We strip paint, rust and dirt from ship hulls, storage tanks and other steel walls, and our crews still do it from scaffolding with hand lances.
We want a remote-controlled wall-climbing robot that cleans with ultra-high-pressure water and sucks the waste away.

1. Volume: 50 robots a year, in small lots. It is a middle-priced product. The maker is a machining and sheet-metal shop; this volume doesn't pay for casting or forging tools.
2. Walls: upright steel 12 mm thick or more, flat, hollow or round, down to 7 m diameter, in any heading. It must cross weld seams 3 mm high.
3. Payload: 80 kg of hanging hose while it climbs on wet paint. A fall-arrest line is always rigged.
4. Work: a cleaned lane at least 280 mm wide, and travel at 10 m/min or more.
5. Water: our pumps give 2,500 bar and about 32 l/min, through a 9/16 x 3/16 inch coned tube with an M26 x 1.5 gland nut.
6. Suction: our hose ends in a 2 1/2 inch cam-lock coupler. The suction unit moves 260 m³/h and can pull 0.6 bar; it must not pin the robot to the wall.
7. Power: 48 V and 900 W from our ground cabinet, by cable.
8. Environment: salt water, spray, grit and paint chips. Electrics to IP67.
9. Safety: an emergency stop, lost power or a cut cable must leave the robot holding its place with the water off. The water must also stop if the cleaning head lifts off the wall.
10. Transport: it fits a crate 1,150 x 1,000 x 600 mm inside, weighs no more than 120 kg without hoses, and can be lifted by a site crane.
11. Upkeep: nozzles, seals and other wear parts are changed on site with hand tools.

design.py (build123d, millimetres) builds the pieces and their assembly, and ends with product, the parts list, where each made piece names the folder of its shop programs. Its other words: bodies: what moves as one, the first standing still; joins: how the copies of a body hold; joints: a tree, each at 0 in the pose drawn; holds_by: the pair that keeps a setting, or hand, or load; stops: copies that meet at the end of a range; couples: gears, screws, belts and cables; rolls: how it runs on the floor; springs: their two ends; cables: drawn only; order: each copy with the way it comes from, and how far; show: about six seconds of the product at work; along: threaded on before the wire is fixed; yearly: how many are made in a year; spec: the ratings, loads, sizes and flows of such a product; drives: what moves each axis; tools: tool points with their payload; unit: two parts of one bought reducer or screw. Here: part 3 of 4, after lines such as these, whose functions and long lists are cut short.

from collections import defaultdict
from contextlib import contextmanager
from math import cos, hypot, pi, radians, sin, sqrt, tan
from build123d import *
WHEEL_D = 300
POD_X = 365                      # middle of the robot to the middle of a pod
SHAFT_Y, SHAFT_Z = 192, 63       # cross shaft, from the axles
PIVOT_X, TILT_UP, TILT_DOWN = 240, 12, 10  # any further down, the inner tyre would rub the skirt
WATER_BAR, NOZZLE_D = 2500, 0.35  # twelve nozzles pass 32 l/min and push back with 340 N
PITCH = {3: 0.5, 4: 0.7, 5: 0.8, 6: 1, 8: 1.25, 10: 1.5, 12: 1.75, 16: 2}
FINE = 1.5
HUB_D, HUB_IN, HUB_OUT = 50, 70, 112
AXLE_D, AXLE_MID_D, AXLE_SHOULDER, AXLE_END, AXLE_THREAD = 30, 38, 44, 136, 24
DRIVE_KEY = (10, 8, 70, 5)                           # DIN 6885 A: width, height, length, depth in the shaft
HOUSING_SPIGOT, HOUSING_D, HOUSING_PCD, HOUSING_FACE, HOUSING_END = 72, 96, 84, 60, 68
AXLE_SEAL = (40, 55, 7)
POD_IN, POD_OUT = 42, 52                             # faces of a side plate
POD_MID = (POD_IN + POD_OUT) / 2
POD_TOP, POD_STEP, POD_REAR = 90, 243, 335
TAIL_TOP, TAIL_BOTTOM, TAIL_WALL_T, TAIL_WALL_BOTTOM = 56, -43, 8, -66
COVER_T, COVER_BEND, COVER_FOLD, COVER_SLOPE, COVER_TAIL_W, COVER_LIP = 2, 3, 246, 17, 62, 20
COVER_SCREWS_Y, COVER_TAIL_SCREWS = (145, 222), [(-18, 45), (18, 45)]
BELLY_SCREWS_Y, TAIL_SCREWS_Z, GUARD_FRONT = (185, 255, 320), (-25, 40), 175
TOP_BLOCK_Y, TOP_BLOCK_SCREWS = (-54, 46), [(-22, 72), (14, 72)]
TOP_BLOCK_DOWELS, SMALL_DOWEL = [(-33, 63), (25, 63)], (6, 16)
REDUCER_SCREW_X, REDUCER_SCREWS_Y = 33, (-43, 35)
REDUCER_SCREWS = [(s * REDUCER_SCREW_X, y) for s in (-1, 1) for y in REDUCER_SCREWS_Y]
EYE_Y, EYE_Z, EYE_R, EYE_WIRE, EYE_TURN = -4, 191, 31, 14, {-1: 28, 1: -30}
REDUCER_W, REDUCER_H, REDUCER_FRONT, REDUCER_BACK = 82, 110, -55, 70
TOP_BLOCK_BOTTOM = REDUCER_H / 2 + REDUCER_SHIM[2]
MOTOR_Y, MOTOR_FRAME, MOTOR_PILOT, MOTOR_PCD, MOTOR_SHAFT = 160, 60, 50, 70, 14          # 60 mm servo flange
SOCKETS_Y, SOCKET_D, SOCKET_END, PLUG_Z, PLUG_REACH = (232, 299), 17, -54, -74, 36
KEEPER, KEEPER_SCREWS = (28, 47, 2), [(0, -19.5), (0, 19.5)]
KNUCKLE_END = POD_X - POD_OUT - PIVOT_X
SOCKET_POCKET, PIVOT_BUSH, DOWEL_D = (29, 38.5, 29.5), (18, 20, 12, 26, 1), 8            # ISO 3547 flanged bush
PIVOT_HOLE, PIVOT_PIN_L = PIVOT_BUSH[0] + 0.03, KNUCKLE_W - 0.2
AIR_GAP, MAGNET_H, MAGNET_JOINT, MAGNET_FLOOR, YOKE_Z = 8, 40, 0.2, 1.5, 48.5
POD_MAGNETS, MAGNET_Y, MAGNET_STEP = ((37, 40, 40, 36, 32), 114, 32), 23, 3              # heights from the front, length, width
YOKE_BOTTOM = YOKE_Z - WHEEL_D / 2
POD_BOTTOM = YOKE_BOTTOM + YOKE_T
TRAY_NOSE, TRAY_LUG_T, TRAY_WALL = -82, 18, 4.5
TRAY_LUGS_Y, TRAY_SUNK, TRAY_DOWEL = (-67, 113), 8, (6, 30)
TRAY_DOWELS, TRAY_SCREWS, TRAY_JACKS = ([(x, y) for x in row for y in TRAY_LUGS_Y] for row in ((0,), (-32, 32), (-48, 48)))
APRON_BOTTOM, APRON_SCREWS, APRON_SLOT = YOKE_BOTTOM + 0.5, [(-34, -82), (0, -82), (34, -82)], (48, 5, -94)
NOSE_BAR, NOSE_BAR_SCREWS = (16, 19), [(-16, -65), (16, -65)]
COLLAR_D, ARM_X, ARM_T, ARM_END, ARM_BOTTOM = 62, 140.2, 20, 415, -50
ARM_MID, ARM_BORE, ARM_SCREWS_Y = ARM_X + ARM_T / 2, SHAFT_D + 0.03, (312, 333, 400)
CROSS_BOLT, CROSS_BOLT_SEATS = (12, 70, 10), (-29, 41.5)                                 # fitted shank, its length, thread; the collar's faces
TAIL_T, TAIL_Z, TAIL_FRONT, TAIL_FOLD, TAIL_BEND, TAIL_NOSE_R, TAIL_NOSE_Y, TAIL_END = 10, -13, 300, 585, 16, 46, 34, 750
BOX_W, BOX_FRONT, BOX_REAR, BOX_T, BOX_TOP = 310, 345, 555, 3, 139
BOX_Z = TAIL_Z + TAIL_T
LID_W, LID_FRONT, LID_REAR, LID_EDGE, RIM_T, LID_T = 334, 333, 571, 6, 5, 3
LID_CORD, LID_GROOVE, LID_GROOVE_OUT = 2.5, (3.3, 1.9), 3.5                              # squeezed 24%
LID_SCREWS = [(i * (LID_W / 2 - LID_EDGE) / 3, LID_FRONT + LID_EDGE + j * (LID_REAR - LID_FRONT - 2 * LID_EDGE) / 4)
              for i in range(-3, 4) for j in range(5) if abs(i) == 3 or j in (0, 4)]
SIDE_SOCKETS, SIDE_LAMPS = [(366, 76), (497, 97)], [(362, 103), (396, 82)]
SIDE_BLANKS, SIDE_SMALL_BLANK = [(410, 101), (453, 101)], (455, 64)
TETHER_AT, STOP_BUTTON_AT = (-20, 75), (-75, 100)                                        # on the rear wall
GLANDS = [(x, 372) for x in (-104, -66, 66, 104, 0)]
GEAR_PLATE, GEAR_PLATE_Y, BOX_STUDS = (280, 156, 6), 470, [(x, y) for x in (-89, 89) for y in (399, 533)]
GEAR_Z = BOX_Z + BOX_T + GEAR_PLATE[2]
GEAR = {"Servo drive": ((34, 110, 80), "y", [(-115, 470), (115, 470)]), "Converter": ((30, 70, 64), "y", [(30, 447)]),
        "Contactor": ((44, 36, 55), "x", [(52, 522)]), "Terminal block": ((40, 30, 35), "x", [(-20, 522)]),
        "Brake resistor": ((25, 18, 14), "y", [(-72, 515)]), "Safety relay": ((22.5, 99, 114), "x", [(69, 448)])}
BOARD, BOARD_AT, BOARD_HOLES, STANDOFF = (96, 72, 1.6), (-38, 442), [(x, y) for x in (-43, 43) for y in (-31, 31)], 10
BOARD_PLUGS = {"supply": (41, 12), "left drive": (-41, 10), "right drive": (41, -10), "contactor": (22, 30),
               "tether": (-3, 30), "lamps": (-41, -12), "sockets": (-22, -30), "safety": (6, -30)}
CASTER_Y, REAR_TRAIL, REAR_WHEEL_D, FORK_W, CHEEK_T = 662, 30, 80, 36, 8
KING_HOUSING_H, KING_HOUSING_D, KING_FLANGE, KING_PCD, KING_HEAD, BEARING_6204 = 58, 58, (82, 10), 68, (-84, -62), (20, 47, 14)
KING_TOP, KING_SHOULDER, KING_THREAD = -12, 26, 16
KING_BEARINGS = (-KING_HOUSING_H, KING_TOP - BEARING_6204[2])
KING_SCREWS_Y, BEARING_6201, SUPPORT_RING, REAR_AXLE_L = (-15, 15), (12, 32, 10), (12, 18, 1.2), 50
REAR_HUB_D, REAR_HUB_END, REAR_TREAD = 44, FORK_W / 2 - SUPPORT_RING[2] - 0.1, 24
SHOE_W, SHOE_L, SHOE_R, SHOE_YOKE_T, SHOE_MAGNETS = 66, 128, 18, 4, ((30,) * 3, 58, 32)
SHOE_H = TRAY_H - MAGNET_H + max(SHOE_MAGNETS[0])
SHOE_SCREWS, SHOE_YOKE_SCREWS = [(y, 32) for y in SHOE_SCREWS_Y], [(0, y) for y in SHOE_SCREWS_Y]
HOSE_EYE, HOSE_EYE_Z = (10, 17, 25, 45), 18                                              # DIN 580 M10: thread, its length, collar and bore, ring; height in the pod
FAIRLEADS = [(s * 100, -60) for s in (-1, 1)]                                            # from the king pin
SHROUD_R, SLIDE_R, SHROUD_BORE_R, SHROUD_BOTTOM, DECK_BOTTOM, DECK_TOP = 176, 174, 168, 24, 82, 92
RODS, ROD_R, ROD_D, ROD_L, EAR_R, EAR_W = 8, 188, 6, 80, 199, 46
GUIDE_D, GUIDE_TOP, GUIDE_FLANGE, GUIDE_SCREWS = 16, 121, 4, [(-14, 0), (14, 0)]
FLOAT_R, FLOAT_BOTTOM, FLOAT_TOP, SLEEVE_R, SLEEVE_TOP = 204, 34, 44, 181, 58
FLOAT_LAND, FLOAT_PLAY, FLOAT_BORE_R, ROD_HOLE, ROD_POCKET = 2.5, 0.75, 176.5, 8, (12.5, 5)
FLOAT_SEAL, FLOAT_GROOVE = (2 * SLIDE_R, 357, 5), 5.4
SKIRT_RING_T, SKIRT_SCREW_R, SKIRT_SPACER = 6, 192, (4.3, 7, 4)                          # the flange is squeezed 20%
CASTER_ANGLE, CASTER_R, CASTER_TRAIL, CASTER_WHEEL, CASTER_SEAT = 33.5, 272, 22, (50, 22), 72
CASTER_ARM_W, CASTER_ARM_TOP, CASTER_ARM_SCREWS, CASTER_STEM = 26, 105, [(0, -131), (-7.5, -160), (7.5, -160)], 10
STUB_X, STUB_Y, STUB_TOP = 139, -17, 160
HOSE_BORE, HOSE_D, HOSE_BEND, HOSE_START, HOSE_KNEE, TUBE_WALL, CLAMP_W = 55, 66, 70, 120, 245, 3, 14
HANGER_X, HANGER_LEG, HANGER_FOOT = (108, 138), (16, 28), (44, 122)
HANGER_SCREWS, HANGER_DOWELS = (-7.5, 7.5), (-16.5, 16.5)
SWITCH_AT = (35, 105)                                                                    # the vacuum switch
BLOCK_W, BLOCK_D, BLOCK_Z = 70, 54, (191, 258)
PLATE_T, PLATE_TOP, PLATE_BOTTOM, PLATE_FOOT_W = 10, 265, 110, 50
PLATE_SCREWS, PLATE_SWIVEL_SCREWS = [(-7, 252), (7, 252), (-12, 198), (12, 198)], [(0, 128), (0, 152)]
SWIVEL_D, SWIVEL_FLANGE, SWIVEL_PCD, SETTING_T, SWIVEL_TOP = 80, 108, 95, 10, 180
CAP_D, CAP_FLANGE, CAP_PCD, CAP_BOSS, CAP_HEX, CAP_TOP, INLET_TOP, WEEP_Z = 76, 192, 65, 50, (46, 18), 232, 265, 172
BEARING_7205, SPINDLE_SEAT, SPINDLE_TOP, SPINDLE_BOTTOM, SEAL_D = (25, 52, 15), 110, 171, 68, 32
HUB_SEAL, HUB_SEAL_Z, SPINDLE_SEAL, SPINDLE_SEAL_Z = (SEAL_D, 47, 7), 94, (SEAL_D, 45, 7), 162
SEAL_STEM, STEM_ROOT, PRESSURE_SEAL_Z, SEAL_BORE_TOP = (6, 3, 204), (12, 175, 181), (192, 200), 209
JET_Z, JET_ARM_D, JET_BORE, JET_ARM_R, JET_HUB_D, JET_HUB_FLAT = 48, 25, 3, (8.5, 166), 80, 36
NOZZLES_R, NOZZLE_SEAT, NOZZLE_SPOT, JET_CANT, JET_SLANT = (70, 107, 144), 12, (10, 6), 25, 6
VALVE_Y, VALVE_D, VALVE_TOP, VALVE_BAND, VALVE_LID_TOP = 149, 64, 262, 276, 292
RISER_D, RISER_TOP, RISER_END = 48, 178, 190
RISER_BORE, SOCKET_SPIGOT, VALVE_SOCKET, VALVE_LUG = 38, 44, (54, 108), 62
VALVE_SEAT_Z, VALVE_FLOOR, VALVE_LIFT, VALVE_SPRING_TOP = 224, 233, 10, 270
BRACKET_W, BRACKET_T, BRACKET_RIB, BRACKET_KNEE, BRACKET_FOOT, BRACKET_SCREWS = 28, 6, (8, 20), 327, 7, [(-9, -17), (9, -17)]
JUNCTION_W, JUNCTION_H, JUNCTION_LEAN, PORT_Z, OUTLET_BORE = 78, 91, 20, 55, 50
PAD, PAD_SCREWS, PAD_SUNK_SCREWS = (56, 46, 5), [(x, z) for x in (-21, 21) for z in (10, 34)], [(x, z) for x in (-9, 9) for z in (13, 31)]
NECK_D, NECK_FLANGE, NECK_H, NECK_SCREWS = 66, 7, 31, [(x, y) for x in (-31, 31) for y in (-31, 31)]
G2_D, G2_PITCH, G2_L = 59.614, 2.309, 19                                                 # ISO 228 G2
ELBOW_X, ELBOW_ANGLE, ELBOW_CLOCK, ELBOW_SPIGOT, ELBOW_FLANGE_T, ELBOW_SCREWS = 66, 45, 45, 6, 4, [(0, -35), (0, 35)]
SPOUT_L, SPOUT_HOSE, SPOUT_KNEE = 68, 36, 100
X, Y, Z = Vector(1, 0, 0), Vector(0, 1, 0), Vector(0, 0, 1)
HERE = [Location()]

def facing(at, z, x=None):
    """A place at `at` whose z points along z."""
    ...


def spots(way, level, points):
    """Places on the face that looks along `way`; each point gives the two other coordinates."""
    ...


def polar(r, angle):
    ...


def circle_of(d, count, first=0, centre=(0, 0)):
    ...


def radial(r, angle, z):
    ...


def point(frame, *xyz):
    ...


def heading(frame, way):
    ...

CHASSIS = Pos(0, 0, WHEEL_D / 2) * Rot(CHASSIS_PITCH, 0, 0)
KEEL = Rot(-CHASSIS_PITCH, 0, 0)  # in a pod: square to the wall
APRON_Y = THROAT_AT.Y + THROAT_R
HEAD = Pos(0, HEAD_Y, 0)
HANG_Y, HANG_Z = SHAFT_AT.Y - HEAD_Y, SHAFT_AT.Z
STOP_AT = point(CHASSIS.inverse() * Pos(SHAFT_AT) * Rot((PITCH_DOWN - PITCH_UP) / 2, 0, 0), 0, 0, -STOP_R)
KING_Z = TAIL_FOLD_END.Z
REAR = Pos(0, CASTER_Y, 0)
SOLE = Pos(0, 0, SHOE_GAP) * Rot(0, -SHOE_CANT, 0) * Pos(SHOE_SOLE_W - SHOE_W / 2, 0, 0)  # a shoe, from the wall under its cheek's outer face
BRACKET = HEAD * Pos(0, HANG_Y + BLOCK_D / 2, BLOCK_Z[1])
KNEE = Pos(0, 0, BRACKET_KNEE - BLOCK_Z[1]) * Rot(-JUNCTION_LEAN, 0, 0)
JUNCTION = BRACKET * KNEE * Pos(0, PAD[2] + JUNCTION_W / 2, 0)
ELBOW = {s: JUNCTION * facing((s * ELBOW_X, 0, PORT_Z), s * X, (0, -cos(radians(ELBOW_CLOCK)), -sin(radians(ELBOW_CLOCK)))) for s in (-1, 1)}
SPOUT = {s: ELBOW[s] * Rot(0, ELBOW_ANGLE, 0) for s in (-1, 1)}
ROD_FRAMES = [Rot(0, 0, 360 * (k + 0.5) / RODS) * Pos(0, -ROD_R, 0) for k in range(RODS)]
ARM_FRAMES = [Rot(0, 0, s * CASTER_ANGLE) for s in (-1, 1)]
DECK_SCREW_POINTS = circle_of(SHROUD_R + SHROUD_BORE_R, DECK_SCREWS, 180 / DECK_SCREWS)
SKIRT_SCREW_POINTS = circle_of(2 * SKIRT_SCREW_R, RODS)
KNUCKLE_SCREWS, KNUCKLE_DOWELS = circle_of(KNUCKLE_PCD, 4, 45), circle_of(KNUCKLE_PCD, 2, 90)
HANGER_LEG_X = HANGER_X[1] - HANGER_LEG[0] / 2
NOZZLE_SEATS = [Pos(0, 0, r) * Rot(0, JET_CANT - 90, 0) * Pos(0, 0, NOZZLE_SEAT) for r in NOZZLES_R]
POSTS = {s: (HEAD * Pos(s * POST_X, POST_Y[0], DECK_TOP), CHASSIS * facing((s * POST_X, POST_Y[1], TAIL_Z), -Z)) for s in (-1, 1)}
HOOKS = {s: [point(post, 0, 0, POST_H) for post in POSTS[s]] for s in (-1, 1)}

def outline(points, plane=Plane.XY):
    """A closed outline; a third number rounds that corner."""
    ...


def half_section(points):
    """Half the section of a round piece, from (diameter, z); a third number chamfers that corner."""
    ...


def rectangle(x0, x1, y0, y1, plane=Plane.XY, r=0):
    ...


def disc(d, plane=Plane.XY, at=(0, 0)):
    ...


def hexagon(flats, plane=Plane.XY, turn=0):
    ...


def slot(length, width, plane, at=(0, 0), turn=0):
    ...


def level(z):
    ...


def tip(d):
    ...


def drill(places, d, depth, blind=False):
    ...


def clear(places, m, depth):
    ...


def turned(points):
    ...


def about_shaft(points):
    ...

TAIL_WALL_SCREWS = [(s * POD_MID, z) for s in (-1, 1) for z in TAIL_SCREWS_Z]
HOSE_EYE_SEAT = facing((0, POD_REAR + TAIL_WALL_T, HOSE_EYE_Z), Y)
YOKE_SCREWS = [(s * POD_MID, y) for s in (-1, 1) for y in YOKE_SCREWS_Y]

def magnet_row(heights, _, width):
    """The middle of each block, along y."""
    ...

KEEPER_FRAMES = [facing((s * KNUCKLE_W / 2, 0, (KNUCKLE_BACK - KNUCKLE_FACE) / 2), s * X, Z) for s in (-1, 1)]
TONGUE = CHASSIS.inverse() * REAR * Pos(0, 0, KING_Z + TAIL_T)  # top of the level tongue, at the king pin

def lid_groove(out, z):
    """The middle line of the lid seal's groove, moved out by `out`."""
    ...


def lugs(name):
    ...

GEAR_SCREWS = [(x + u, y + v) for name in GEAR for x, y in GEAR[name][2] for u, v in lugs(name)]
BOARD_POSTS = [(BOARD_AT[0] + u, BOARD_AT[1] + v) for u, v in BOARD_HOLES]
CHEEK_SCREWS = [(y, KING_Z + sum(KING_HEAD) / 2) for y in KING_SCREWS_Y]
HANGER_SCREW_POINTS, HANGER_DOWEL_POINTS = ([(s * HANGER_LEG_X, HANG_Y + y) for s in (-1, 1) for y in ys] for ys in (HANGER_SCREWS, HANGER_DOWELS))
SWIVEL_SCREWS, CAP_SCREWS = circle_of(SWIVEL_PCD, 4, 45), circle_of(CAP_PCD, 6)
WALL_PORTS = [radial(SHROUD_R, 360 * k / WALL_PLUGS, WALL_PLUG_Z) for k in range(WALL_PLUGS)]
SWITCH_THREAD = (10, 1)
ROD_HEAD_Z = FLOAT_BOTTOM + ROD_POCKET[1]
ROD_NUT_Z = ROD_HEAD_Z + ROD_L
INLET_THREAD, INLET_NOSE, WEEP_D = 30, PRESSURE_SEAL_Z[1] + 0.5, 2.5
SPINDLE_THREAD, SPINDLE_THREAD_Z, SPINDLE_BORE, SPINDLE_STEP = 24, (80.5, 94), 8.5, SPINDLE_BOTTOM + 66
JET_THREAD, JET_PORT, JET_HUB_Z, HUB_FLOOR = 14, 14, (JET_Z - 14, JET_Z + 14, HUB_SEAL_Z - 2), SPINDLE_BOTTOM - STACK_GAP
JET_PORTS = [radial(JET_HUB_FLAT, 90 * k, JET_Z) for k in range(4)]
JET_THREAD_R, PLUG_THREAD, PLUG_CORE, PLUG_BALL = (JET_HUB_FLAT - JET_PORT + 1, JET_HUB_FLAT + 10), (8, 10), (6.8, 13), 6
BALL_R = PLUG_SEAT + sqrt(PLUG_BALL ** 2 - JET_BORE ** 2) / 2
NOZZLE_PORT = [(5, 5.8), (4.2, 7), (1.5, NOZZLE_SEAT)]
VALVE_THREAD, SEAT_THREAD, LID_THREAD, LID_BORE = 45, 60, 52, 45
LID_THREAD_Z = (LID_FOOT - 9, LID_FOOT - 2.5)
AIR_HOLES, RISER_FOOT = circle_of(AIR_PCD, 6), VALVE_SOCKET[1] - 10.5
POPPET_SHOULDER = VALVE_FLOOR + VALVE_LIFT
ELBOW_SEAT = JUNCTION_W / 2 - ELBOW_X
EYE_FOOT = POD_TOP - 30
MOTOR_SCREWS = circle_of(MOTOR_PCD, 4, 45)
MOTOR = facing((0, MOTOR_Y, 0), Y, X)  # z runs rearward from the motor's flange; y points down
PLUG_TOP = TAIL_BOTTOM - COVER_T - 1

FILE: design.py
def make_caster_fork():
    (d, w), top = CASTER_WHEEL, CASTER_SEAT - 8.2
    side = outline([(19, top), (14, 40), (12 - CASTER_TRAIL, d / 2 - 10, 8), (-10 - CASTER_TRAIL, d / 2 - 10, 8), (-10 - CASTER_TRAIL, top)], Plane.YZ)
    with BuildPart() as part:
        extrude(side, w / 2 + 3.5, both=True)
        extrude(rectangle(-w / 2 - 1, w / 2 + 1, -60, 30), top - 3, dir=Z, mode=Mode.SUBTRACT)
        extrude(disc(38, level(top)), -3)
        extrude(disc(8, Plane.YZ, (-CASTER_TRAIL, d / 2)), w / 2 + 5, both=True)
    return part.part


def make_caster_wheel():
    d, w = CASTER_WHEEL
    return turned([(8.2, -w / 2 - 0.8), (16, -w / 2 - 0.8), (16, -w / 2), (d, -w / 2, 2), (d, w / 2, 2), (16, w / 2), (16, w / 2 + 0.8), (8.2, w / 2 + 0.8)])


NOZZLE_HEAD, NOZZLE_SHANK = (0.5, 8), (-4.5, -NOZZLE_PORT[1][1] - tip(NOZZLE_PORT[1][0] - 3))


def make_nozzle():
    (neck, top), (threaded, nose) = NOZZLE_HEAD, NOZZLE_SHANK
    with BuildPart() as part:
        revolve(half_section([(0, nose), (3, nose), (3, threaded), (5, threaded), (5, neck), (0, neck)]), Axis.Z)
        extrude(hexagon(8, level(neck)), top - neck)
        drill(spots(Z, top, [(0, 0)]), 1, top - nose)  # its jewel is not drawn
    return part.part

def gear(name):
    (w, l, h), ears = GEAR[name][0], lugs(name)
    with BuildPart() as part:
        extrude(rectangle(-w / 2, w / 2, -l / 2, l / 2, r=2), h, dir=Z)
        extrude(slot(2 * hypot(*ears[0]) + 11, 13, Plane.XY, turn=90 * (ears[0][0] == 0)), 2.5)
        clear(spots(Z, 2.5, ears), 4, 2.5)
    return part.part


def make_standoff():
    with BuildPart() as part:
        extrude(hexagon(5.5), STANDOFF)
        extrude(disc(3), -5)
        drill(spots(Z, STANDOFF, [(0, 0)]), 3, 6)
    return part.part


def make_weld_stud():
    return turned([(0, 0), (7.5, 0), (7.5, 1), (6, 1), (6, 20, 0.5), (0, 20)])


def make_lid_seal():
    path = lid_groove(0, RIM_T - LID_GROOVE[1] / 2).face().outer_wire()
    with BuildPart() as part:
        with BuildSketch(Plane(path @ 0, z_dir=path % 0)):
            Circle(LID_CORD / 2)
        sweep(path=path)
    return part.part


def make_gland():
    with BuildPart() as part:
        revolve(half_section([(8.2, -8), (16, -8), (16, 0), (15.2, 0), (15.2, 5.5), (21.2, 5.5), (21.2, 19), (15.2, 25), (8.2, 25)]), Axis.Z)
        extrude(hexagon(19), 3.5)
        drill(spots(Z, 25, [(0, 0)]), 8.2, 33)
    return part.part


def panel_part(thread, inside, d, outside, recess=0):
    """A round part for a panel at z = 0, threaded below it."""
    return turned([(0, -inside), (thread, -inside, 0.5), (thread, 0), (d, 0), (d, outside, 0.8), *([(recess, outside), (recess, 3), (0, 3)] if recess else [(0, outside)])])


def make_stop_button():
    return turned([(0, -40), (20, -40), (20, -16), (22, -16), (22, 0), (30, 0), (30, 10), (18, 10), (18, 18), (40, 18), (40, 26, 4), (0, 26)])


def blank(neck, barb):
    return turned([(0, -BOX_T - 1.5), (barb, -BOX_T - 1.5, 0.8), (barb, -BOX_T), (neck, -BOX_T), (neck, 0), (neck + 2, 0), (neck + 2, 1), (0, 1)])


# ================================================================ where each copy stands, in the order of assembly
COPIES, BODIES, JOINS, SPRINGS, ORDER = defaultdict(list), defaultdict(list), [], [], []
open_groups = [ORDER]
SIDE = {-1: "left", 1: "right"}


def place(piece, body, frame, places=HERE):
    names = []
    for p in places:
        COPIES[piece].append(frame * p)
        names.append(f"{piece}-{len(COPIES[piece])}")
    BODIES[body] += names
    return names


def step(names, way=None, travel=0):
    open_groups[-1].append({"put": names, **({"from": list(way), "travel": travel} if way else {})})
    return names


def fit(piece, body, frame, way=None, travel=0, places=HERE):
    """Puts copies in place; they come from `way`, as seen in the frame."""
    return step(place(piece, body, frame, places), way and heading(frame, way), travel)


def fit_along(piece, body, frame, moves, places=HERE):
    """Puts copies in place by several straight moves, given from the place outward."""
    names = place(piece, body, frame, places)
    open_groups[-1].append({"put": names, "path": [heading(frame, move) for move in moves]})
    return names


def fasten(piece, body, frame, places, travel=None):
    """Screws that go in side by side, each along its own z."""
    return step(place(piece, body, frame, places), heading(frame * places[0], Z), travel or float(piece.rpartition("x")[2]) + 3)


def join(first, others, how):
    JOINS.extend([first[0], other, how] for other in others)


def bearing(name, shaft_body, housing_body, frame, way, travel):
    return step(place(name + " inner", shaft_body, frame) + place(name + " outer", housing_body, frame), heading(frame, way), travel)


@contextmanager
def group(name, frame=Location(), way=None, travel=0):
    """What is built aside first, and then put in as one."""
    open_groups.append([])
    yield
    steps = open_groups.pop()
    open_groups[-1].append({"group": name, "steps": steps})
    step(["@" + name], way and heading(frame, way), travel)


def magnet_kinds(kind, heights, length, width):
    """Name, and the size it is magnetised through, of each block of a Halbach row: pole blocks, whose field stands square to the wall, with side blocks between them."""
    return [(f"{kind} side magnet {h}", width) if k % 2 else (f"{kind} pole magnet {h}", h) for k, h in enumerate(heights)]


def fit_magnets(holder, body, frame, kind, magnets):
    """The frame lies on the blocks' backs."""
    for (name, _), y in zip(magnet_kinds(kind, *magnets), magnet_row(*magnets)):
        join(holder, fit(name, body, frame * Pos(0, y, 0), Z, MAGNET_H + 5), "glue")


def build_swivel():
    with group("swivel", HEAD, -Z, 190):
        body = fit("Swivel body", "head", HEAD)
        for k in range(3):
            bearing("Spindle bearing", "rotor", "head", HEAD * Pos(0, 0, SPINDLE_SEAT + k * BEARING_7205[2]), Z, 80)
        join(body, fit("Hub seal", "head", HEAD * Pos(0, 0, HUB_SEAL_Z), -Z, 35), "press")
        fit("Spindle", "rotor", HEAD, Z, 120)
        fit("Nose seal", "rotor", HEAD * Pos(0, 0, SPINDLE_BOTTOM), -Z, 8)
    for half in (90, 270):
        fit("Setting ring", "head", HEAD * Rot(0, 0, half), Z, 120)
    fasten("Screw M6x30", "head", HEAD, spots(Z, DECK_TOP + SETTING_T, SWIVEL_SCREWS))
    with group("nozzle cross", HEAD, -Z, 100):
        fit("Jet hub", "rotor", HEAD)
        for k in range(4):
            arm = HEAD * radial(0, 90 * k, JET_Z) * Rot(0, 0, -JET_SLANT)
            with group(f"jet arm {k + 1}", arm, Z, 35):
                fit("Jet arm", "rotor", arm)
                fit("Nut M14x1.5", "rotor", arm * Pos(0, 0, JET_HUB_FLAT), -Z, 40)
                fit("Arm seal", "rotor", arm * Pos(0, 0, JET_ARM_R[0]), -Z, 8)
                fit("Plug ball", "rotor", arm * Pos(0, 0, BALL_R), Z, 20)
                fasten("Plug M8x8", "rotor", arm, [Pos(0, 0, BALL_R + PLUG_BALL / 2 + 8)])
                fasten("Nozzle", "rotor", arm, NOZZLE_SEATS, 14)
    with group("swivel cap", HEAD, Z, 55):
        cap = fit("Swivel cap", "head", HEAD)
        join(cap, fit("Spindle seal", "head", HEAD * Pos(0, 0, SPINDLE_SEAL_Z), -Z, 20), "press")
    fasten("Screw M6x25", "head", HEAD, spots(Z, CAP_FLANGE, CAP_SCREWS))
    fit("Pressure seal", "head", HEAD, Z, 50)  # it is changed through the inlet's port
    with group("water inlet", HEAD, Z, 40):
        fit("Water inlet", "head", HEAD)
        fit("Nose seal", "head", HEAD * Pos(0, 0, INLET_NOSE), -Z, 8)


def build_skirt():
    fit("Guide bush", "head", HEAD, Z, 10, ROD_FRAMES)
    fasten("Screw M3x12", "head", HEAD, [f * p for f in ROD_FRAMES for p in spots(Z, DECK_TOP + GUIDE_FLANGE, GUIDE_SCREWS)])
    with group("float ring", HEAD, -Z, 40):
        fit("Float ring", "skirt", HEAD)
        fit("Float seal", "skirt", HEAD * Pos(0, 0, SLEEVE_TOP - FLOAT_LAND - FLOAT_SEAL[2]), -Z, 25)
    for f in ROD_FRAMES:
        spring = fit("Skirt spring", "skirt", HEAD * f * Pos(0, 0, FLOAT_TOP), -Y, 30)
        SPRINGS.append({"copy": spring[0], "from": ["skirt", point(HEAD * f, 0, 0, FLOAT_TOP)], "to": ["head", point(HEAD * f, 0, 0, DECK_BOTTOM)]})
    fasten("Guide rod", "skirt", HEAD, [f * facing((0, 0, ROD_HEAD_Z), -Z) for f in ROD_FRAMES], ROD_L + 20)
    fit("Lock nut M5", "skirt", HEAD, Z, 15, [f * Pos(0, 0, ROD_NUT_Z) for f in ROD_FRAMES])
    with group("skirt", HEAD, -Z, 20):  # it comes off alone, when its lip is worn
        fit("Skirt", "skirt", HEAD)
        for half in (0, 180):
            fit("Skirt ring", "skirt", HEAD * Rot(0, 0, half + 180 / RODS), X, SKIRT_SCREW_R + 10)
        fit("Skirt spacer", "skirt", HEAD, Z, 10, spots(Z, FLOAT_BOTTOM - SKIRT_SPACER[2], SKIRT_SCREW_POINTS))
        fit("Brush", "skirt", HEAD, Z, 40)
    fasten("Screw M4x20", "skirt", HEAD, spots(Z, FLOAT_TOP, SKIRT_SCREW_POINTS))


CASTERS = {s: HEAD * Pos(*polar(CASTER_R, s * CASTER_ANGLE), 0) for s in SIDE}


def build_casters():
    for s, f in zip(SIDE, ARM_FRAMES):
        at = CASTERS[s]
        with group(f"{SIDE[s]} caster arm", HEAD, Z, 20):
            fit("Caster arm", "head", HEAD * f)
            step(place("Caster stem", "head", at) + place("Caster fork", f"{SIDE[s]} caster", at)
                 + place("Caster wheel", f"{SIDE[s]} caster wheel", at * facing((0, -CASTER_TRAIL, CASTER_WHEEL[0] / 2), X)), -Z, 35)
        fasten("Screw M5x25", "head", HEAD * f, spots(Z, CASTER_ARM_TOP, CASTER_ARM_SCREWS))


VALVE = HEAD * Pos(0, VALVE_Y, 0)


def build_valve():
    fit("Valve riser", "head", VALVE, Z, 15)
    with group("relief valve", VALVE, Z, 20):
        fit("Valve body", "head", VALVE)
        with group("valve insert", VALVE, Z, 50):
            fit("Valve seat", "head", VALVE)
            fit("Valve poppet", "poppet", VALVE, -Z, 35)
            spring = fit("Valve spring", "head", VALVE * Pos(0, 0, VALVE_FLOOR), Z, 50)
            SPRINGS.append({"copy": spring[0], "from": ["head", point(VALVE, 0, 0, VALVE_FLOOR)], "to": ["poppet", point(VALVE, 0, 0, VALVE_SPRING_TOP)]})
            fit("Spring keeper", "poppet", VALVE, Z, 45)
            fit("Valve gasket", "head", VALVE * Pos(0, 0, VALVE_BAND), Z, 10)
            fit("Valve lid", "head", VALVE, Z, 15)


def build_suction_line():
    with group("suction line", HEAD, Z, 60):
        fit("Junction", "head", JUNCTION)
        with group("bracket", JUNCTION, -Y, 10):
            fit("Bracket", "head", BRACKET)
            fit("Bracket pad", "head", BRACKET * KNEE, Y, 10)
            fasten("Sunk screw M4x10", "head", BRACKET * KNEE, spots(Y, PAD[2], PAD_SUNK_SCREWS))
        fasten("Screw M4x12", "head", BRACKET * KNEE, spots(-Y, 0, PAD_SCREWS))
        neck = JUNCTION * Pos(0, 0, JUNCTION_H)
        fit("Neck", "head", neck, Z, 10)
        fasten("Screw M5x16", "head", neck, spots(Z, NECK_FLANGE, NECK_SCREWS))
        fit("Camlock adapter", "head", neck * Pos(0, 0, NECK_H) * Rot(0, 0, 48), Z, 25)
        for s in SIDE:
            with group(f"{SIDE[s]} elbow", ELBOW[s], Z, 12):
                root = fit("Elbow root", "head", ELBOW[s])
                join(root, fit("Elbow spout", "head", SPOUT[s], Z, 10) + fit("Elbow flange", "head", ELBOW[s], -Z, 15), "weld")  # TIG
            fasten("Screw M4x12", "head", ELBOW[s], spots(Z, ELBOW_SEAT + ELBOW_FLANGE_T, ELBOW_SCREWS))
            with group(f"{SIDE[s]} hose", SPOUT[s], Z, 36):
                tube_ = fit(f"{SIDE[s].title()} hose", "head", Location())
                join(tube_, fit("Hose clamp", "head", SPOUT[s] * Pos(0, 0, SPOUT_HOSE + 1) * Rot(0, 0, 90 - s * 35), -Z, 20)
                     + fit("Hose clamp", "head", HEAD * Pos(s * STUB_X, STUB_Y, HOSE_START + 3) * Rot(0, 0, -30), -Z, 20), "clamp")
    fasten("Screw M5x16", "head", BRACKET, spots(Z, BRACKET_FOOT, BRACKET_SCREWS))


def build_head():
    deck = fit("Shroud deck", "head", HEAD)
    join(deck, fit("Hose stub", "head", HEAD, Z, 15, [Pos(s * STUB_X, STUB_Y, 0) for s in SIDE]) + fit("Valve socket", "head", VALVE, Z, 15), "weld")  # TIG
    fit("Shroud wall", "head", HEAD, -Z, 12)
    fasten("Sunk screw M3x16", "head", HEAD, spots(Z, DECK_TOP, DECK_SCREW_POINTS), 90)
    for port in WALL_PORTS:
        fasten("Plug M4x6", "head", HEAD, [port])
    fasten("Spring post", "head", Location(), [POSTS[s][0] for s in SIDE], 12)
    fasten("Vacuum switch", "head", HEAD, spots(Z, DECK_TOP, [SWITCH_AT]), 12)
    for s in SIDE:
        at = HEAD * Pos(0, HANG_Y, 0) * Rot(0, 0, 90 - 90 * s)
        with group(f"{SIDE[s]} hanger", HEAD, Z, 10):
            hanger = fit("Hanger", "head", at)
            join(hanger, fit("Hanger bush", "head", at * facing((HANGER_X[1], 0, HANG_Z), X), Z, 32)
                 + fit("Small dowel", "head", at, -Z, 12, spots(Z, DECK_TOP - SMALL_DOWEL[1] / 2, [(HANGER_LEG_X, y) for y in HANGER_DOWELS])), "press")
    fasten("Screw M6x25", "head", HEAD, spots(-Z, DECK_BOTTOM, HANGER_SCREW_POINTS))
    build_swivel()
    with group("centre block", HEAD, Y, 10):
        at, plate = HEAD * Pos(0, HANG_Y, 0), HEAD * Pos(0, HANG_Y - BLOCK_D / 2 - PLATE_T, 0)
        join(fit("Centre block", "head", at), fit("Centre bush", "head", at * facing((0, 0, HANG_Z), X), Z, 65), "glue")  # retaining compound
        fit("Centre plate", "head", plate, -Y, 10)
        fasten("Screw M4x16", "head", plate, spots(-Y, 4.5, PLATE_SCREWS))
    fasten("Screw M5x16", "head", plate, spots(Y, PLATE_T, PLATE_SWIVEL_SCREWS))
    build_skirt()
    build_casters()
    build_valve()
    build_suction_line()


def build_rear_caster():
    king, axle = REAR * Pos(0, 0, KING_Z), REAR * facing((0, -REAR_TRAIL, REAR_WHEEL_D / 2), X)
    with group("rear caster", REAR, -Z, 25):
        housing = fit("King housing", "frame", king)
        lower = bearing("King bearing", "rear caster", "frame", king * Pos(0, 0, KING_BEARINGS[0]), -Z, 20)
        fit("King spacer", "rear caster", king, Z, 50)
        upper = bearing("King bearing", "rear caster", "frame", king * Pos(0, 0, KING_BEARINGS[1]), Z, 30)
        join(housing, [lower[1], upper[1]], "press")
        join(fit("King pin", "rear caster", king, -Z, 65), [lower[0], upper[0]], "press")
        fit("Nut M16x1.5", "rear caster", king * Pos(0, 0, KING_TOP), Z, 15)
        for s in SIDE:
            with group(f"{SIDE[s]} cheek", REAR, s * X, 12):
                fit("Fork cheek", "rear caster", REAR * Pos(s * (FORK_W + CHEEK_T) / 2, 0, 0))
                cheek = REAR * Pos(s * (FORK_W / 2 + CHEEK_T), -REAR_TRAIL, 0) * Rot(0, 0, 90 - 90 * s)
                shoe = cheek * SOLE
                with group(f"{SIDE[s]} shoe", shoe, X, 10):
                    fit_magnets(fit("Magnet shoe", "rear caster", shoe), "rear caster", shoe * Pos(0, 0, MAGNET_FLOOR + max(SHOE_MAGNETS[0])), "Shoe", SHOE_MAGNETS)
                    fit("Shoe yoke", "rear caster", shoe, Z, 10)
                    fasten("Screw M4x12", "rear caster", shoe, spots(Z, SHOE_H + SHOE_YOKE_T, SHOE_YOKE_SCREWS))
                fasten("Button screw M5x16", "rear caster", cheek, spots(-X, -CHEEK_T, SHOE_SCREWS))
            fasten("Screw M6x16", "rear caster", REAR, spots(s * X, s * (FORK_W / 2 + CHEEK_T), CHEEK_SCREWS))
            if s < 0:
                fit("Rear axle", "rear caster", axle * Pos(0, 0, -REAR_AXLE_L / 2), Z, 10)  # the shoes shut it in
                fit("Support ring", "rear caster", axle * Pos(0, 0, -REAR_HUB_END - SUPPORT_RING[2]), Z, 45)
                with group("rear wheel", axle, Z, 45):
                    wheel = fit("Rear wheel", "rear wheel", axle)
                    for end in (Location(), Rot(180, 0, 0)):
                        _, outer = bearing("Rear bearing", "rear caster", "rear wheel", axle * end * Pos(0, 0, REAR_HUB_END - BEARING_6201[2]), Z, 12)
                        join(wheel, [outer], "press")
                fit("Support ring", "rear caster", axle * Pos(0, 0, REAR_HUB_END), Z, 12)
    fasten("Screw M6x20", "frame", king, spots(Z, TAIL_T, circle_of(KING_PCD, 4, 45)))


def build_box():
    with group("control box", CHASSIS, Z, 35):
        shell = fit("Box shell", "frame", CHASSIS)
        sides = fit("Socket side", "frame", CHASSIS * Pos(-BOX_W / 2, 0, 0), -X, 10) + fit("Box side", "frame", CHASSIS * Pos(BOX_W / 2 - BOX_T, 0, 0), X, 10)
        join(shell, sides, "weld")  # TIG, sealed all round
        join(fit("Box rim", "frame", CHASSIS * Pos(0, 0, BOX_TOP), Z, 10), shell + sides, "weld")
        for way, z in ((-Z, BOX_Z), (Z, BOX_Z + BOX_T)):
            join(shell, fasten("Weld stud", "frame", CHASSIS, spots(way, z, BOX_STUDS), 10), "weld")  # capacitor discharge
        fasten("Side socket", "frame", CHASSIS, spots(-X, -BOX_W / 2, SIDE_SOCKETS), 15)
        fasten("Lamp", "frame", CHASSIS, spots(-X, -BOX_W / 2, SIDE_LAMPS), 15)
        join(sides, fasten("Blank 18", "frame", CHASSIS, spots(-X, -BOX_W / 2, SIDE_BLANKS), 8) + fasten("Blank 11", "frame", CHASSIS, spots(-X, -BOX_W / 2, [SIDE_SMALL_BLANK]), 8), "snap")
        fasten("Gland", "frame", CHASSIS, spots(-Z, BOX_Z, GLANDS), 12)
        fasten("Nut M16x1.5", "frame", CHASSIS, spots(Z, BOX_Z + BOX_T, GLANDS), 10)
    fasten("Lock nut M6", "frame", CHASSIS, spots(-Z, TAIL_Z, BOX_STUDS), 14)
    with group("electrics", CHASSIS, Z, 150):
        fit("Gear plate", "frame", CHASSIS)
        for name, (_, _, places) in GEAR.items():
            fit(name, "frame", CHASSIS, Z, 10, spots(Z, GEAR_Z, places))
        fasten("Screw M4x8", "frame", CHASSIS, spots(Z, GEAR_Z + 2.5, GEAR_SCREWS))
        fasten("Standoff", "frame", CHASSIS, spots(Z, GEAR_Z, BOARD_POSTS), 8)
        fit("Controller board", "frame", CHASSIS * Pos(*BOARD_AT, GEAR_Z + STANDOFF), Z, 10)
        fasten("Button screw M3x6", "frame", CHASSIS, spots(Z, GEAR_Z + STANDOFF + BOARD[2], BOARD_POSTS))
    fasten("Lock nut M6", "frame", CHASSIS, spots(Z, GEAR_Z, BOX_STUDS), 160)
    for part, ring, at in (("Tether socket", "Nut M24x1.5", TETHER_AT), ("Stop button", "Nut M22x1.5", STOP_BUTTON_AT)):
        fasten(part, "frame", CHASSIS, spots(Y, BOX_REAR, [at]), 45)
        fit_along(ring, "frame", CHASSIS, [-45 * Y, 100 * Z], spots(-Y, BOX_REAR - BOX_T, [at]))
    fit("Lid seal", "frame", CHASSIS * Pos(0, 0, BOX_TOP), Z, 10)
    fit("Box lid", "frame", CHASSIS * Pos(0, 0, BOX_TOP + RIM_T), Z, 10)
    fasten("Sunk screw M3x8", "frame", CHASSIS, spots(Z, BOX_TOP + RIM_T + LID_T, LID_SCREWS))


PODS = {s: CHASSIS * Pos(s * POD_X, 0, 0) for s in SIDE}
KNUCKLES = {s: CHASSIS * facing((s * PIVOT_X, SHAFT_Y, SHAFT_Z), s * X) for s in SIDE}


def build_pod(s):
    f, pod, wheels, motor = PODS[s], f"{SIDE[s]} pod", f"{SIDE[s]} wheels", f"{SIDE[s]} motor"
    axle = {e: f * facing((0, 0, 0), e * X, Z) for e in SIDE}
    step(place("Reducer case", pod, f) + place("Reducer input", motor, f * MOTOR) + place("Reducer output", wheels, axle[1]))
    step([n for piece in ("Motor stator", "Motor brake", "Motor encoder") for n in place(piece, pod, f * MOTOR)] + place("Motor rotor", motor, f * MOTOR), heading(f, Y), 35)
    JOINS.append([*BODIES[motor], "clamp"])  # the reducer's clamp hub
    fasten("Screw M5x20", pod, f, spots(Y, MOTOR_Y + 8, MOTOR_SCREWS))
    with group(f"{SIDE[s]} axle", f, X, 185):
        fit("Axle", wheels, axle[1])
        fit("Drive key", wheels, axle[1] * Pos(AXLE_MID_D / 2 - DRIVE_KEY[3], 0, 0), X, 10)
    with group(f"{SIDE[s]} top block", f, Z, 10):
        block = fit("Top block", pod, f)
        for e in SIDE:
            join(block, fasten("Small dowel", pod, f, spots(e * X, e * (POD_IN - SMALL_DOWEL[1] / 2), TOP_BLOCK_DOWELS), 12), "press")
    with group(f"{SIDE[s]} inner plate", f, -s * X, 100):
        fit("Side plate", pod, f * Pos(-s * POD_MID, 0, 0))
        with group(f"{SIDE[s]} knuckle", f, -s * X, 15):
            at = KNUCKLES[s]
            knuckle = fit("Knuckle", pod, at)
            join(knuckle, fit("Dowel", pod, at, Z, 15, spots(Z, KNUCKLE_END - 11, KNUCKLE_DOWELS)), "press")
            for e in SIDE:
                join(knuckle, fit_along("Pivot bush", pod, at, [-e * PIVOT_BUSH[2] * X, -35 * Z], spots(-e * X, e * SOCKET_POCKET[0] / 2, [(0, 0)])), "press")
        fasten("Screw M8x25", pod, f, spots(s * X, -s * POD_IN, about_shaft(KNUCKLE_SCREWS)))
    fit("Side plate", pod, f * Pos(s * POD_MID, 0, 0), s * X, 100)
    for e in SIDE:
        fasten("Button screw M8x25", pod, f, spots(e * X, e * POD_OUT, TOP_BLOCK_SCREWS))
        fit("Housing shim", pod, f * facing((0, 0, 0), e * X), Z, 90)
        with group(f"{SIDE[s]} pod {SIDE[e]} bearing", f, e * X, 100):
            housing = fit("Bearing housing", pod, f * facing((0, 0, 0), e * X))
            _, outer = bearing("Axle bearing", wheels, pod, axle[e] * Pos(0, 0, AXLE_SHOULDER), -Z, 20)
            join(housing, [outer] + fit("Axle seal", pod, axle[e] * Pos(0, 0, HOUSING_END - AXLE_SEAL[2]), Z, 10), "press")
        fasten("Screw M5x16", pod, f, spots(e * X, e * HOUSING_FACE, circle_of(HOUSING_PCD, 6, 30)))
        fit("Seal sleeve", wheels, axle[e], Z, 80)
    fit("Reducer shim", pod, f, -Y, 110, [Pos(e * REDUCER_SCREW_X, 0, REDUCER_H / 2) for e in SIDE])  # only now, when the reducer has found its place on the axle
    fasten("Screw M8x40", pod, f, spots(Z, POD_TOP - 10, REDUCER_SCREWS))
    for e in SIDE:
        with group(f"{SIDE[s]} pod {SIDE[e]} wheel", f, e * X, 75):
            join(fit("Wheel", wheels, axle[e]), fit("Tyre", wheels, axle[e], Z, 55), "glue")  # hot-bonded to the blasted rim
        fit("Washer M24", wheels, axle[e] * Pos(0, 0, HUB_OUT), Z, 28)
        fit("Nut M24x1.5", wheels, axle[e] * Pos(0, 0, HUB_OUT + 4), Z, 25)
    keel = f * KEEL
    with group(f"{SIDE[s]} yoke", keel, -Z, 40):
        join(fit("Yoke", pod, keel), fasten("Tray dowel", pod, keel, spots(-Z, POD_BOTTOM, TRAY_DOWELS), 15), "press")
        fit("Nose bar", pod, keel, Z, 10)
        fasten("Screw M5x16", pod, keel, spots(-Z, YOKE_BOTTOM + 6, NOSE_BAR_SCREWS))
    fasten("Screw M5x16", pod, keel, spots(-Z, YOKE_BOTTOM + 6, YOKE_SCREWS))
    # Cover, tail wall and belly plate come off with the wheels and magnets in place, and the motor then draws out to the rear
    fit_along("Pod cover", pod, f, [(-70 * Y).rotate(Axis.X, -COVER_SLOPE - 4), 200 * Z])
    with group(f"{SIDE[s]} tail wall", f, -Z, 130):
        fit("Tail wall", pod, f)
        fasten("Hose eye", pod, f, [HOSE_EYE_SEAT], 20)
        fasten("Full nut M10", pod, f, spots(-Y, POD_REAR, [(0, HOSE_EYE_Z)]), 12)
    fasten("Screw M5x20", pod, f, spots(Y, POD_REAR + TAIL_WALL_T, TAIL_WALL_SCREWS))
    fasten("Sunk screw M3x8", pod, f, spots(Z, POD_TOP + COVER_T, [(e * POD_MID, y) for e in SIDE for y in COVER_SCREWS_Y]))
    fasten("Button screw M4x8", pod, f, spots(Y, POD_REAR + TAIL_WALL_T + COVER_T, COVER_TAIL_SCREWS))
    fasten("Button screw M4x8", pod, keel, spots(-Y, APRON_Y - COVER_T, APRON_SCREWS))
    fit("Belly plate", pod, f, -Z, 75)
    fasten("Button screw M4x8", pod, f, spots(-Z, TAIL_BOTTOM - COVER_T, [(s * POD_MID, y) for y in BELLY_SCREWS_Y]))
    fit("Socket guard", pod, f * Pos(-s * POD_MID, 0, 0), -Z, 10)
    fasten("Button screw M4x30", pod, f, spots(-Z, TAIL_WALL_BOTTOM, [(-s * POD_MID, y) for y in BELLY_SCREWS_Y]))
    eye = f * Pos(0, EYE_Y, 0) * Rot(0, 0, EYE_TURN[s])
    fit("Washer M16", pod, eye * Pos(0, 0, POD_TOP + COVER_T), Z, 10)
    with group(f"{SIDE[s]} eye", f, Z, 40):
        fit("Eye bolt", pod, eye)
        fit("Nut M16", pod, eye * Pos(0, 0, POD_TOP + COVER_T + 3), -Z, 45)
    with group(f"{SIDE[s]} magnets", keel, -Z, 25):
        fit_magnets(fit("Magnet tray", pod, keel), pod, keel * Pos(0, MAGNET_Y, AIR_GAP + MAGNET_H - WHEEL_D / 2), "Pod", POD_MAGNETS)
    fasten("Screw M5x20", pod, keel, spots(-Z, YOKE_BOTTOM - TRAY_LUG_T + TRAY_SUNK, TRAY_SCREWS))

def build_robot():
    shaft = CHASSIS * facing((0, SHAFT_Y, SHAFT_Z), X)
    fit("Cross shaft", "frame", shaft)
    with group("head", CHASSIS, X, 400):
        build_head()
    for s in SIDE:
        with group(f"{SIDE[s]} arm", CHASSIS, s * X, 125):
            join(fit("Tail arm", "frame", CHASSIS * Pos(s * ARM_MID, 0, 0)),
                 fit("Stop pin", "frame", CHASSIS * facing((s * (ARM_X + ARM_T), STOP_AT.Y, STOP_AT.Z), -s * X), Z, 25), "press")
    bolts, (flat, seat) = [(s * ARM_MID, SHAFT_Z) for s in SIDE], (SHAFT_Y + y for y in CROSS_BOLT_SEATS)
    fasten("Cross bolt", "frame", CHASSIS, spots(Y, seat, bolts), 90)
    fasten("Washer M10", "frame", CHASSIS, spots(-Y, flat, bolts), 18)
    fasten("Lock nut M10", "frame", CHASSIS, spots(-Y, flat - 2, bolts), 16)
    fit("Tail plate", "frame", CHASSIS, Y + Z, 20)
    fasten("Sunk screw M6x20", "frame", CHASSIS, spots(Z, BOX_Z, [(s * ARM_MID, y) for s in SIDE for y in ARM_SCREWS_Y]))
    fasten("Spring post", "frame", Location(), [POSTS[s][1] for s in SIDE], 12)
    for nose, tail in HOOKS.values():
        spring = fit("Head spring", "frame", facing(nose, tail - nose), -Y, 30)
        SPRINGS.append({"copy": spring[0], "from": ["head", nose], "to": ["frame", tail]})
    fit("Fairlead", "frame", CHASSIS * TONGUE, Z, 10, spots(Z, 0, FAIRLEADS))
    fasten("Screw M8x25", "frame", CHASSIS * TONGUE, spots(-Z, -TAIL_T, FAIRLEADS))
    build_rear_caster()
    build_box()
    for s in SIDE:
        pod = f"{SIDE[s]} pod"
        with group(pod, CHASSIS, s * X, 40):
            build_pod(s)
        fit("Pivot pin", pod, KNUCKLES[s] * facing((-PIVOT_PIN_L / 2, 0, 0), X), Z, 55)
        for face in KEEPER_FRAMES:
            fit("Pin keeper", pod, KNUCKLES[s] * face, Z, 8)
            fasten("Button screw M3x6", pod, KNUCKLES[s] * face, spots(Z, KEEPER[2], KEEPER_SCREWS))
        fit("Motor plug", pod, PODS[s], -Z, 15, [Pos(0, y, 0) * Rot(0, 0, 90 + 90 * s) for y in SOCKETS_Y])


build_robot()

# ================================================================ pieces
ALU, SHEET_ALU, STAINLESS, HARDENED, STEEL = "aluminium 6061-T6", "aluminium 5052-H32", "stainless steel 316", "stainless steel 17-4PH", "mild steel S235"


def thread(male, d, pitch, start, end):
    """A thread between two points, or between two heights on the z axis."""
    start, end = [(0, 0, v) if isinstance(v, (int, float)) else tuple(v) for v in (start, end)]
    return {"male": male, "d": d, "pitch": pitch, "from": start, "to": end}


def tapped(places, d, depth, pitch=None):
    return [thread(False, d, pitch or PITCH[d], p.position, point(p, 0, 0, -depth)) for p in places]


def socket_thread(y):
    return thread(True, SOCKET_D, 1, (0, -SOCKET_END, y - MOTOR_Y), (0, -PLUG_TOP - 2, y - MOTOR_Y))


def made(name, material, finish=None, **more):
    return {name: {"folder": name.lower().replace(" ", "_"), "material": material,
                   "finish": finish or {ALU: "aluminium", SHEET_ALU: "aluminium", STAINLESS: "stainless steel", HARDENED: "stainless steel", STEEL: "zinc steel"}[material], **more}}


def bought(names, what, finish="stainless steel", **more):
    return {name: {"bought": what, "finish": finish, **more} for name in names.split(", ")}


MADE = [
    *[made(name, ALU) for name in ("Wheel", "Bearing housing", "Side plate", "Tail wall", "Socket guard", "Nose bar", "Magnet tray", "Knuckle", "Tail arm", "King housing", "Magnet shoe",
                                   "Shroud wall", "Float ring", "Skirt ring", "Guide bush", "Hose stub", "Hanger", "Centre block", "Bracket pad", "Junction", "Setting ring", "Fairlead")],
    *[made(name, SHEET_ALU) for name in ("Pod cover", "Belly plate", "Tail plate", "Box shell", "Box side", "Socket side", "Box rim", "Box lid", "Gear plate", "Pin keeper")],
    *[made(name, STAINLESS) for name in ("Axle", "Seal sleeve", "Housing shim", "Reducer shim", "King pin", "King spacer", "Fork cheek", "Rear wheel", "Swivel body")],
    made("Cross shaft", HARDENED),
    *[made(name, STEEL) for name in ("Yoke", "Shoe yoke")],
    made("Caster arm", "alloy steel 42CrMo4", "zinc steel"),
    *[made(name, ALU, "#6b2c24 paint") for name in ("Elbow flange", "Elbow root", "Elbow spout")],
    made("Skirt spring", "spring steel", "#b3a23c paint"), *[made(name, "stainless steel 304", "stainless steel") for name in ("Valve spring", "Head spring")],
    made("Tyre", "rubber NR", "black rubber"), made("Skirt", "rubber NBR", "black rubber"),
    made("Controller board", "FR4", "green plastic"), made("Centre plate", "brass C360", "brass"), made("Bracket", ALU, "#12a04b paint"),
    made("Shroud deck", ALU, threads=tapped(spots(Z, DECK_TOP, [SWITCH_AT]), SWITCH_THREAD[0], DECK_TOP - DECK_BOTTOM, SWITCH_THREAD[1])),
    made("Top block", ALU, threads=tapped(spots(Z, POD_TOP, [(0, EYE_Y)]), 16, POD_TOP - TOP_BLOCK_BOTTOM)),
    made("Neck", ALU, "#0f4f85 paint"),
    made("Swivel cap", HARDENED, threads=[thread(False, INLET_THREAD, FINE, CAP_TOP, SEAL_BORE_TOP + 3)]),
    made("Water inlet", HARDENED, threads=[thread(True, INLET_THREAD, FINE, SEAL_BORE_TOP + 2, CAP_TOP - 3)]),
    made("Spindle", HARDENED, threads=[thread(True, SPINDLE_THREAD, FINE, *SPINDLE_THREAD_Z)]),
    made("Jet hub", HARDENED, threads=[thread(False, SPINDLE_THREAD, FINE, *SPINDLE_THREAD_Z[::-1]), *tapped(JET_PORTS, JET_THREAD, JET_PORT, FINE)]),
    made("Jet arm", HARDENED, threads=[thread(True, JET_THREAD, FINE, *JET_THREAD_R)]),
    made("Valve socket", ALU, threads=[thread(False, VALVE_THREAD, FINE, VALVE_SOCKET[1], RISER_FOOT)]),
    made("Valve riser", ALU, threads=[thread(True, VALVE_THREAD, FINE, RISER_TOP + 2.5, RISER_END), thread(True, VALVE_THREAD, FINE, RISER_FOOT, VALVE_SOCKET[1] - 2.5)]),
    made("Valve body", ALU, "#0b8a48 paint", threads=[thread(False, VALVE_THREAD, FINE, RISER_TOP, RISER_END), thread(False, SEAT_THREAD, FINE, VALVE_TOP, VALVE_TOP - 14)]),
    made("Valve seat", ALU, threads=[thread(True, SEAT_THREAD, FINE, VALVE_TOP - 13, VALVE_TOP - 3), thread(False, LID_THREAD, FINE, VALVE_BAND, VALVE_BAND - 10)]),
    made("Valve lid", ALU, threads=[thread(True, LID_THREAD, FINE, *LID_THREAD_Z)]),
    made("Valve poppet", STAINLESS, threads=[thread(True, 6, 1, POPPET_SHOULDER + 12, POPPET_SHOULDER + 2)]),
    made("Spring keeper", ALU, threads=[thread(False, 6, 1, POPPET_SHOULDER, POPPET_SHOULDER + 14)]),
]
REDUCER = "right-angle planetary reducer 256:1, hollow shaft 38, clamp hub 14, 250 N m"
SERVO = "servo motor 48 V 400 W 1.27 N m 3000 rpm IP67, with 24 V brake and 17-bit encoder"
CASTER = "heavy-duty swivel caster 50, steel fork, cast polyamide wheel, M10 stem, 150 kg"
STANDARDS = {"Screw": "ISO4762", "Button screw": "ISO7380", "Sunk screw": "ISO10642", "Plug": "ISO4026", "Nut": "ISO4035", "Full nut": "ISO4032", "Lock nut": "ISO7040", "Washer": "ISO7089"}
BOUGHT = [
    *[bought(name, f"{STANDARDS[kind]} M{size}") for name in COPIES for kind, _, size in [name.rpartition(" M")] if kind in STANDARDS],
    bought("Nut M22x1.5", "panel nut M22 x 1.5", "black plastic", grams=3, threads=[thread(False, 22, FINE, 0, 6)]),
    bought("Reducer case", REDUCER, "aluminium", grams=3300, threads=tapped(spots(Z, REDUCER_H / 2, REDUCER_SCREWS), 8, 17) + tapped(spots(Y, MOTOR_Y, MOTOR_SCREWS), 5, 13)),
    bought("Reducer input", REDUCER, "steel", grams=600), bought("Reducer output", REDUCER, "steel", grams=1100),
    bought("Motor stator", SERVO, "#2c2a33 paint", grams=1000, threads=[socket_thread(SOCKETS_Y[0])]), bought("Motor brake", SERVO, "#2c2a33 paint", grams=450),
    bought("Motor encoder", SERVO, "black plastic", grams=120, threads=[socket_thread(SOCKETS_Y[1])]), bought("Motor rotor", SERVO, "steel", grams=380),
    bought("Motor plug", "keyed angle plug, coupling ring M17 x 1, 20 A, IP67", "black plastic", grams=45, threads=[thread(False, SOCKET_D, 1, PLUG_TOP, SOCKET_END)]),
    bought("Axle bearing inner, Axle bearing outer", "ball bearing 6206-2RS, 30 x 62 x 16", "steel", grams=100),
    bought("Spindle bearing inner, Spindle bearing outer", "sealed angular contact ball bearing 7205-2RS, 25 x 52 x 15, matched and preloaded set: two in tandem, one opposed", "steel", grams=65),
    bought("King bearing inner, King bearing outer", "stainless ball bearing 6204-2RS, 20 x 47 x 14", grams=53),
    *[bought(f"Rear bearing {ring}", "sealed stainless ball bearing 6201-2RS, 12 x 32 x 10", grams=grams) for ring, grams in (("inner", 11), ("outer", 26))],
    bought("Support ring", "support ring DIN 988 S 12 x 18 x 1.2, stainless", grams=1),
    bought("Axle seal", "double-lip shaft seal 40 x 55 x 7 NBR", "black rubber", material="rubber NBR", grams=12),
    bought("Hub seal", "shaft seal 32 x 47 x 7 NBR", "black rubber", material="rubber NBR", grams=10),
    bought("Spindle seal", "shaft seal 32 x 45 x 7 NBR", "black rubber", material="rubber NBR", grams=9),
    bought("Pressure seal", "rotary high-pressure seal cartridge 6 x 18 x 8, UHMW-PE lip 4 long, with hoop and back-up ring, 300 MPa", "white plastic", grams=3),
    bought("Nose seal", "static high-pressure seal 14 x 18 x 4, UHMW-PE with energiser and back-up ring, 300 MPa", "white plastic", grams=1),
    bought("Arm seal", "static high-pressure seal 7 x 10 x 4, UHMW-PE with energiser and back-up ring, 300 MPa", "white plastic", grams=1),
    bought("Plug ball", "BALL 6"),
    bought("Nozzle", f"sapphire nozzle M5, tip-seating, {NOZZLE_D} mm, 300 MPa", grams=4, threads=[thread(True, 5, 0.8, 0, NOZZLE_SHANK[0])]),
    bought("Float seal", "low-friction lip seal 348 x 357 x 5, NBR 50 Shore A", "black rubber", material="rubber NBR", grams=16),
    bought("Brush", "ring brush 428, soft PA6 bristles 30 long in a flanged back", "#9a9a9a plastic", material="PA6", grams=260),
    bought("Lid seal", "O-ring cord 2.5, EPDM, spliced to a ring 1033 long", "black rubber", material="rubber EPDM", grams=6),
    bought("Valve gasket", "flat gasket 52 x 64 x 2, EPDM", "black rubber", material="rubber EPDM", grams=3),
    bought("Skirt spacer", "spacer sleeve 4.3 x 7 x 4, stainless", grams=1),
    bought("Weld stud", "weld stud ISO 13918 PT M6 x 20, AlMg3", "aluminium", material=SHEET_ALU, grams=1, threads=[thread(True, 6, 1, 1, 20)]),
    bought("Guide rod", "shoulder screw ISO 7379 6 x 80, M5, stainless", grams=22, threads=[thread(True, 5, 0.8, -ROD_L, -ROD_L - 9.5)]),
    bought("Cross bolt", "shoulder screw ISO 7379 12 x 70, M10, stainless", grams=88, threads=[thread(True, CROSS_BOLT[2], FINE, -CROSS_BOLT[1], -CROSS_BOLT[1] - 16)]),
    bought("Spring post", "grooved post for extension springs, M8 x 22, stainless", grams=24, threads=[thread(True, 8, 1.25, 0, -9)]),
    bought("Drive key", "parallel key DIN 6885 A 10 x 8 x 70, stainless", grams=42),
    bought("Pivot pin", "hinge pin 18 g6 x 50.8, hardened and ground stainless", grams=100),
    bought("Rear axle", "hinge pin 12 g6 x 50, hardened and ground stainless", grams=44),
    bought("Dowel", "dowel pin ISO 8734 8 m6 x 20, hardened stainless", grams=8), bought("Stop pin", "dowel pin ISO 8734 10 m6 x 36, hardened stainless", grams=22),
    bought("Small dowel", "dowel pin ISO 8734 6 m6 x 16, hardened stainless", grams=4), bought("Tray dowel", "dowel pin ISO 8734 6 m6 x 30, hardened stainless", grams=7),
    bought("Pivot bush", "flanged bronze-backed PTFE bush ISO 3547 18 x 20 x 12, 140 MPa moving, 250 standing", "bronze", material="phosphor bronze", grams=8),
    bought("Hanger bush", "flanged polymer bush 40 x 44 x 28", "#77777a plastic", material="acetal (POM)", grams=12),
    bought("Centre bush", "bronze-backed PTFE bush 40 x 44 x 50", "bronze", material="phosphor bronze", grams=110),
    *[bought(name, f"neodymium block magnet N52H {length} x {width} x {h}, magnetised through the {through}, epoxy coated", "black paint", grams=round(length * width * h * 0.0075))
      for kind, (heights, length, width) in (("Pod", POD_MAGNETS), ("Shoe", SHOE_MAGNETS)) for h, (name, through) in zip(heights, magnet_kinds(kind, heights, length, width))],
    bought("Eye bolt", "long-shank eye bolt M16, stainless A4-80", grams=390, threads=[thread(True, 16, 2, EYE_FOOT, EYE_FOOT + 55)]),
    bought("Hose eye", "eye bolt DIN 580 M10, stainless A4", grams=110, threads=[thread(True, HOSE_EYE[0], PITCH[HOSE_EYE[0]], 0, -HOSE_EYE[1])]),
    bought("Caster stem", CASTER, "black paint", grams=80, threads=[thread(True, CASTER_STEM, PITCH[CASTER_STEM], CASTER_SEAT, CASTER_SEAT + 30)]),
    bought("Caster fork", CASTER, "black paint", grams=150), bought("Caster wheel", CASTER, "black plastic", grams=60),
    bought("Left hose, Right hose", "suction hose 55 x 66, wire-reinforced EPDM, 0.9 bar vacuum", "#2d2d2d rubber", material="rubber EPDM", grams=450),
    bought("Hose clamp", "band clamp 60-70, stainless", grams=35),
    bought("Camlock adapter", "cam-lock adapter type A, 2 1/2 inch plug, G2 female, stainless", grams=750, threads=[thread(False, G2_D, G2_PITCH, 0, G2_L + 3)]),
    bought("Servo drive", "servo drive 48 V, 15 A, 30 A peak, CANopen, with brake chopper", "#3a3d42 paint", grams=400),
    bought("Converter", "DC-DC converter 48 V to 24 V 72 W", "aluminium", grams=220),
    bought("Contactor", "DC contactor 48 V 60 A, coil 24 V 4 W, with mirror contact", "black plastic", grams=190),
    bought("Safety relay", "safety relay 24 V, PL e, two functions, each with two tested input channels, a monitored reset and two outputs", "yellow plastic", grams=190),
    bought("Terminal block", "terminal block 63 A with 40 A and 3 A fuses", "grey plastic", grams=70),
    bought("Brake resistor", "thick-film power resistor SOT-227, 10 ohm 200 W", "black plastic", grams=30),
    bought("Standoff", "hexagon standoff M3 x 10, male-female", "brass", grams=2, threads=[thread(True, 3, 0.5, 0, -5), thread(False, 3, 0.5, STANDOFF, STANDOFF - 6)]),
    bought("Gland", "GLAND M16", "nickel"),
    bought("Tether socket", "keyed bulkhead socket M24, 2 x 50 A and 12 signal pins, IP67", grams=90, threads=[thread(True, 24, FINE, 0, -18)]),
    bought("Stop button", "emergency stop button 22 mm, 2 NC, 24 V 3 A, IP67", "red plastic", grams=60, threads=[thread(True, 22, FINE, 0, -16)]),
    bought("Vacuum switch", "vacuum switch M10 x 1, 1 NO + 1 NC, switches at 0.05 bar, 24 V 1 A, IP67, with cable", grams=70, threads=[thread(True, *SWITCH_THREAD, 0, -9)]),
    bought("Side socket", "panel socket M12, 4 pins, 24 V, IP67 also when open", grams=15, threads=[thread(True, 12, 1, 0, -9)]),
    bought("Lamp", "indicator lamp 8 mm, 24 V 0.3 W, IP67", grams=6, threads=[thread(True, 8, 1, 0, -10)]),
    bought("Blank 18", "sealing grommet 18, closed, EPDM, IP67", "black rubber", material="rubber EPDM", grams=2),
    bought("Blank 11", "sealing grommet 11, closed, EPDM, IP67", "black rubber", material="rubber EPDM", grams=1),
]


# ================================================================ cables
# Rails. 48 V, 25 A (40 A fuse): ground cabinet > tether socket > terminal block > contactor > both servo drives; terminal block (3 A fuse) > converter.
#        24 V, 3 A: converter > controller board (2 A fuse) > lamps, the safety relay, and (0.2 A resetting fuse) the side sockets, which have two inputs and no CAN.
#        5 V and 3.3 V, 0.1 A: made on the board for the microcontroller, CAN transceiver and tilt sensor.
# Each motor (11 A, 22 A peak) and its brake (0.3 A) hang on the 8 mm cable from their drive; the board's brake switch reaches it through the
# drive's signal cable, beside the CAN pair. Each encoder has the 6 mm cable to its drive. The resistor hangs on the left drive's chopper
# and takes the 150 W that both motors give back on the way down.
# The safety relay has two functions. Each latches off, also after a loss of power, and pulses its two channels, so that a short between wires trips it.
#   Stop:  both contacts of the stop button, each in series with one of the operator's button (4 tether wires). It feeds the contactor coil and both brakes,
#          and comes back only when the operator presses and lets go of the reset button, and the contactor's mirror contact shows that it had opened.
#   Water: both contacts of the vacuum switch, the stop function's second output, and the controller's permit. It switches both poles of the relay that holds
#          the pump's dump valve shut (2 tether wires, 0.05 A), and comes back only by the operator's own start button, through that relay's mirror contact.
# Either stop button, a cut tether, a head that lifts off or the controller dumps the water; neither freeing the button, the reset nor new vacuum starts it.
# The tether's other 6 signal wires are reset, start and their 24 V, and the CAN pair with its ground.
def cable(d, finish, *points, body="frame"):
    """Points of the chassis, each with the cable's direction; a third item names another body."""
    return {"d": d, "finish": finish, "through": [[p[2] if len(p) > 2 else body, point(CHASSIS, *p[0]), heading(CHASSIS, Vector(p[1]).normalized())] for p in points]}


def on_head(*xyz):
    return tuple(point(CHASSIS.inverse() * HEAD, *xyz))


def terminal(name, u, v, k=0):
    (_, _, h), _, places = GEAR[name]
    return Vector(places[k][0] + u, places[k][1] + v, GEAR_Z + h)


def plug(name):
    return Vector(*BOARD_AT, GEAR_Z + STANDOFF + BOARD[2]) + Vector(BOARD_PLUGS[name])
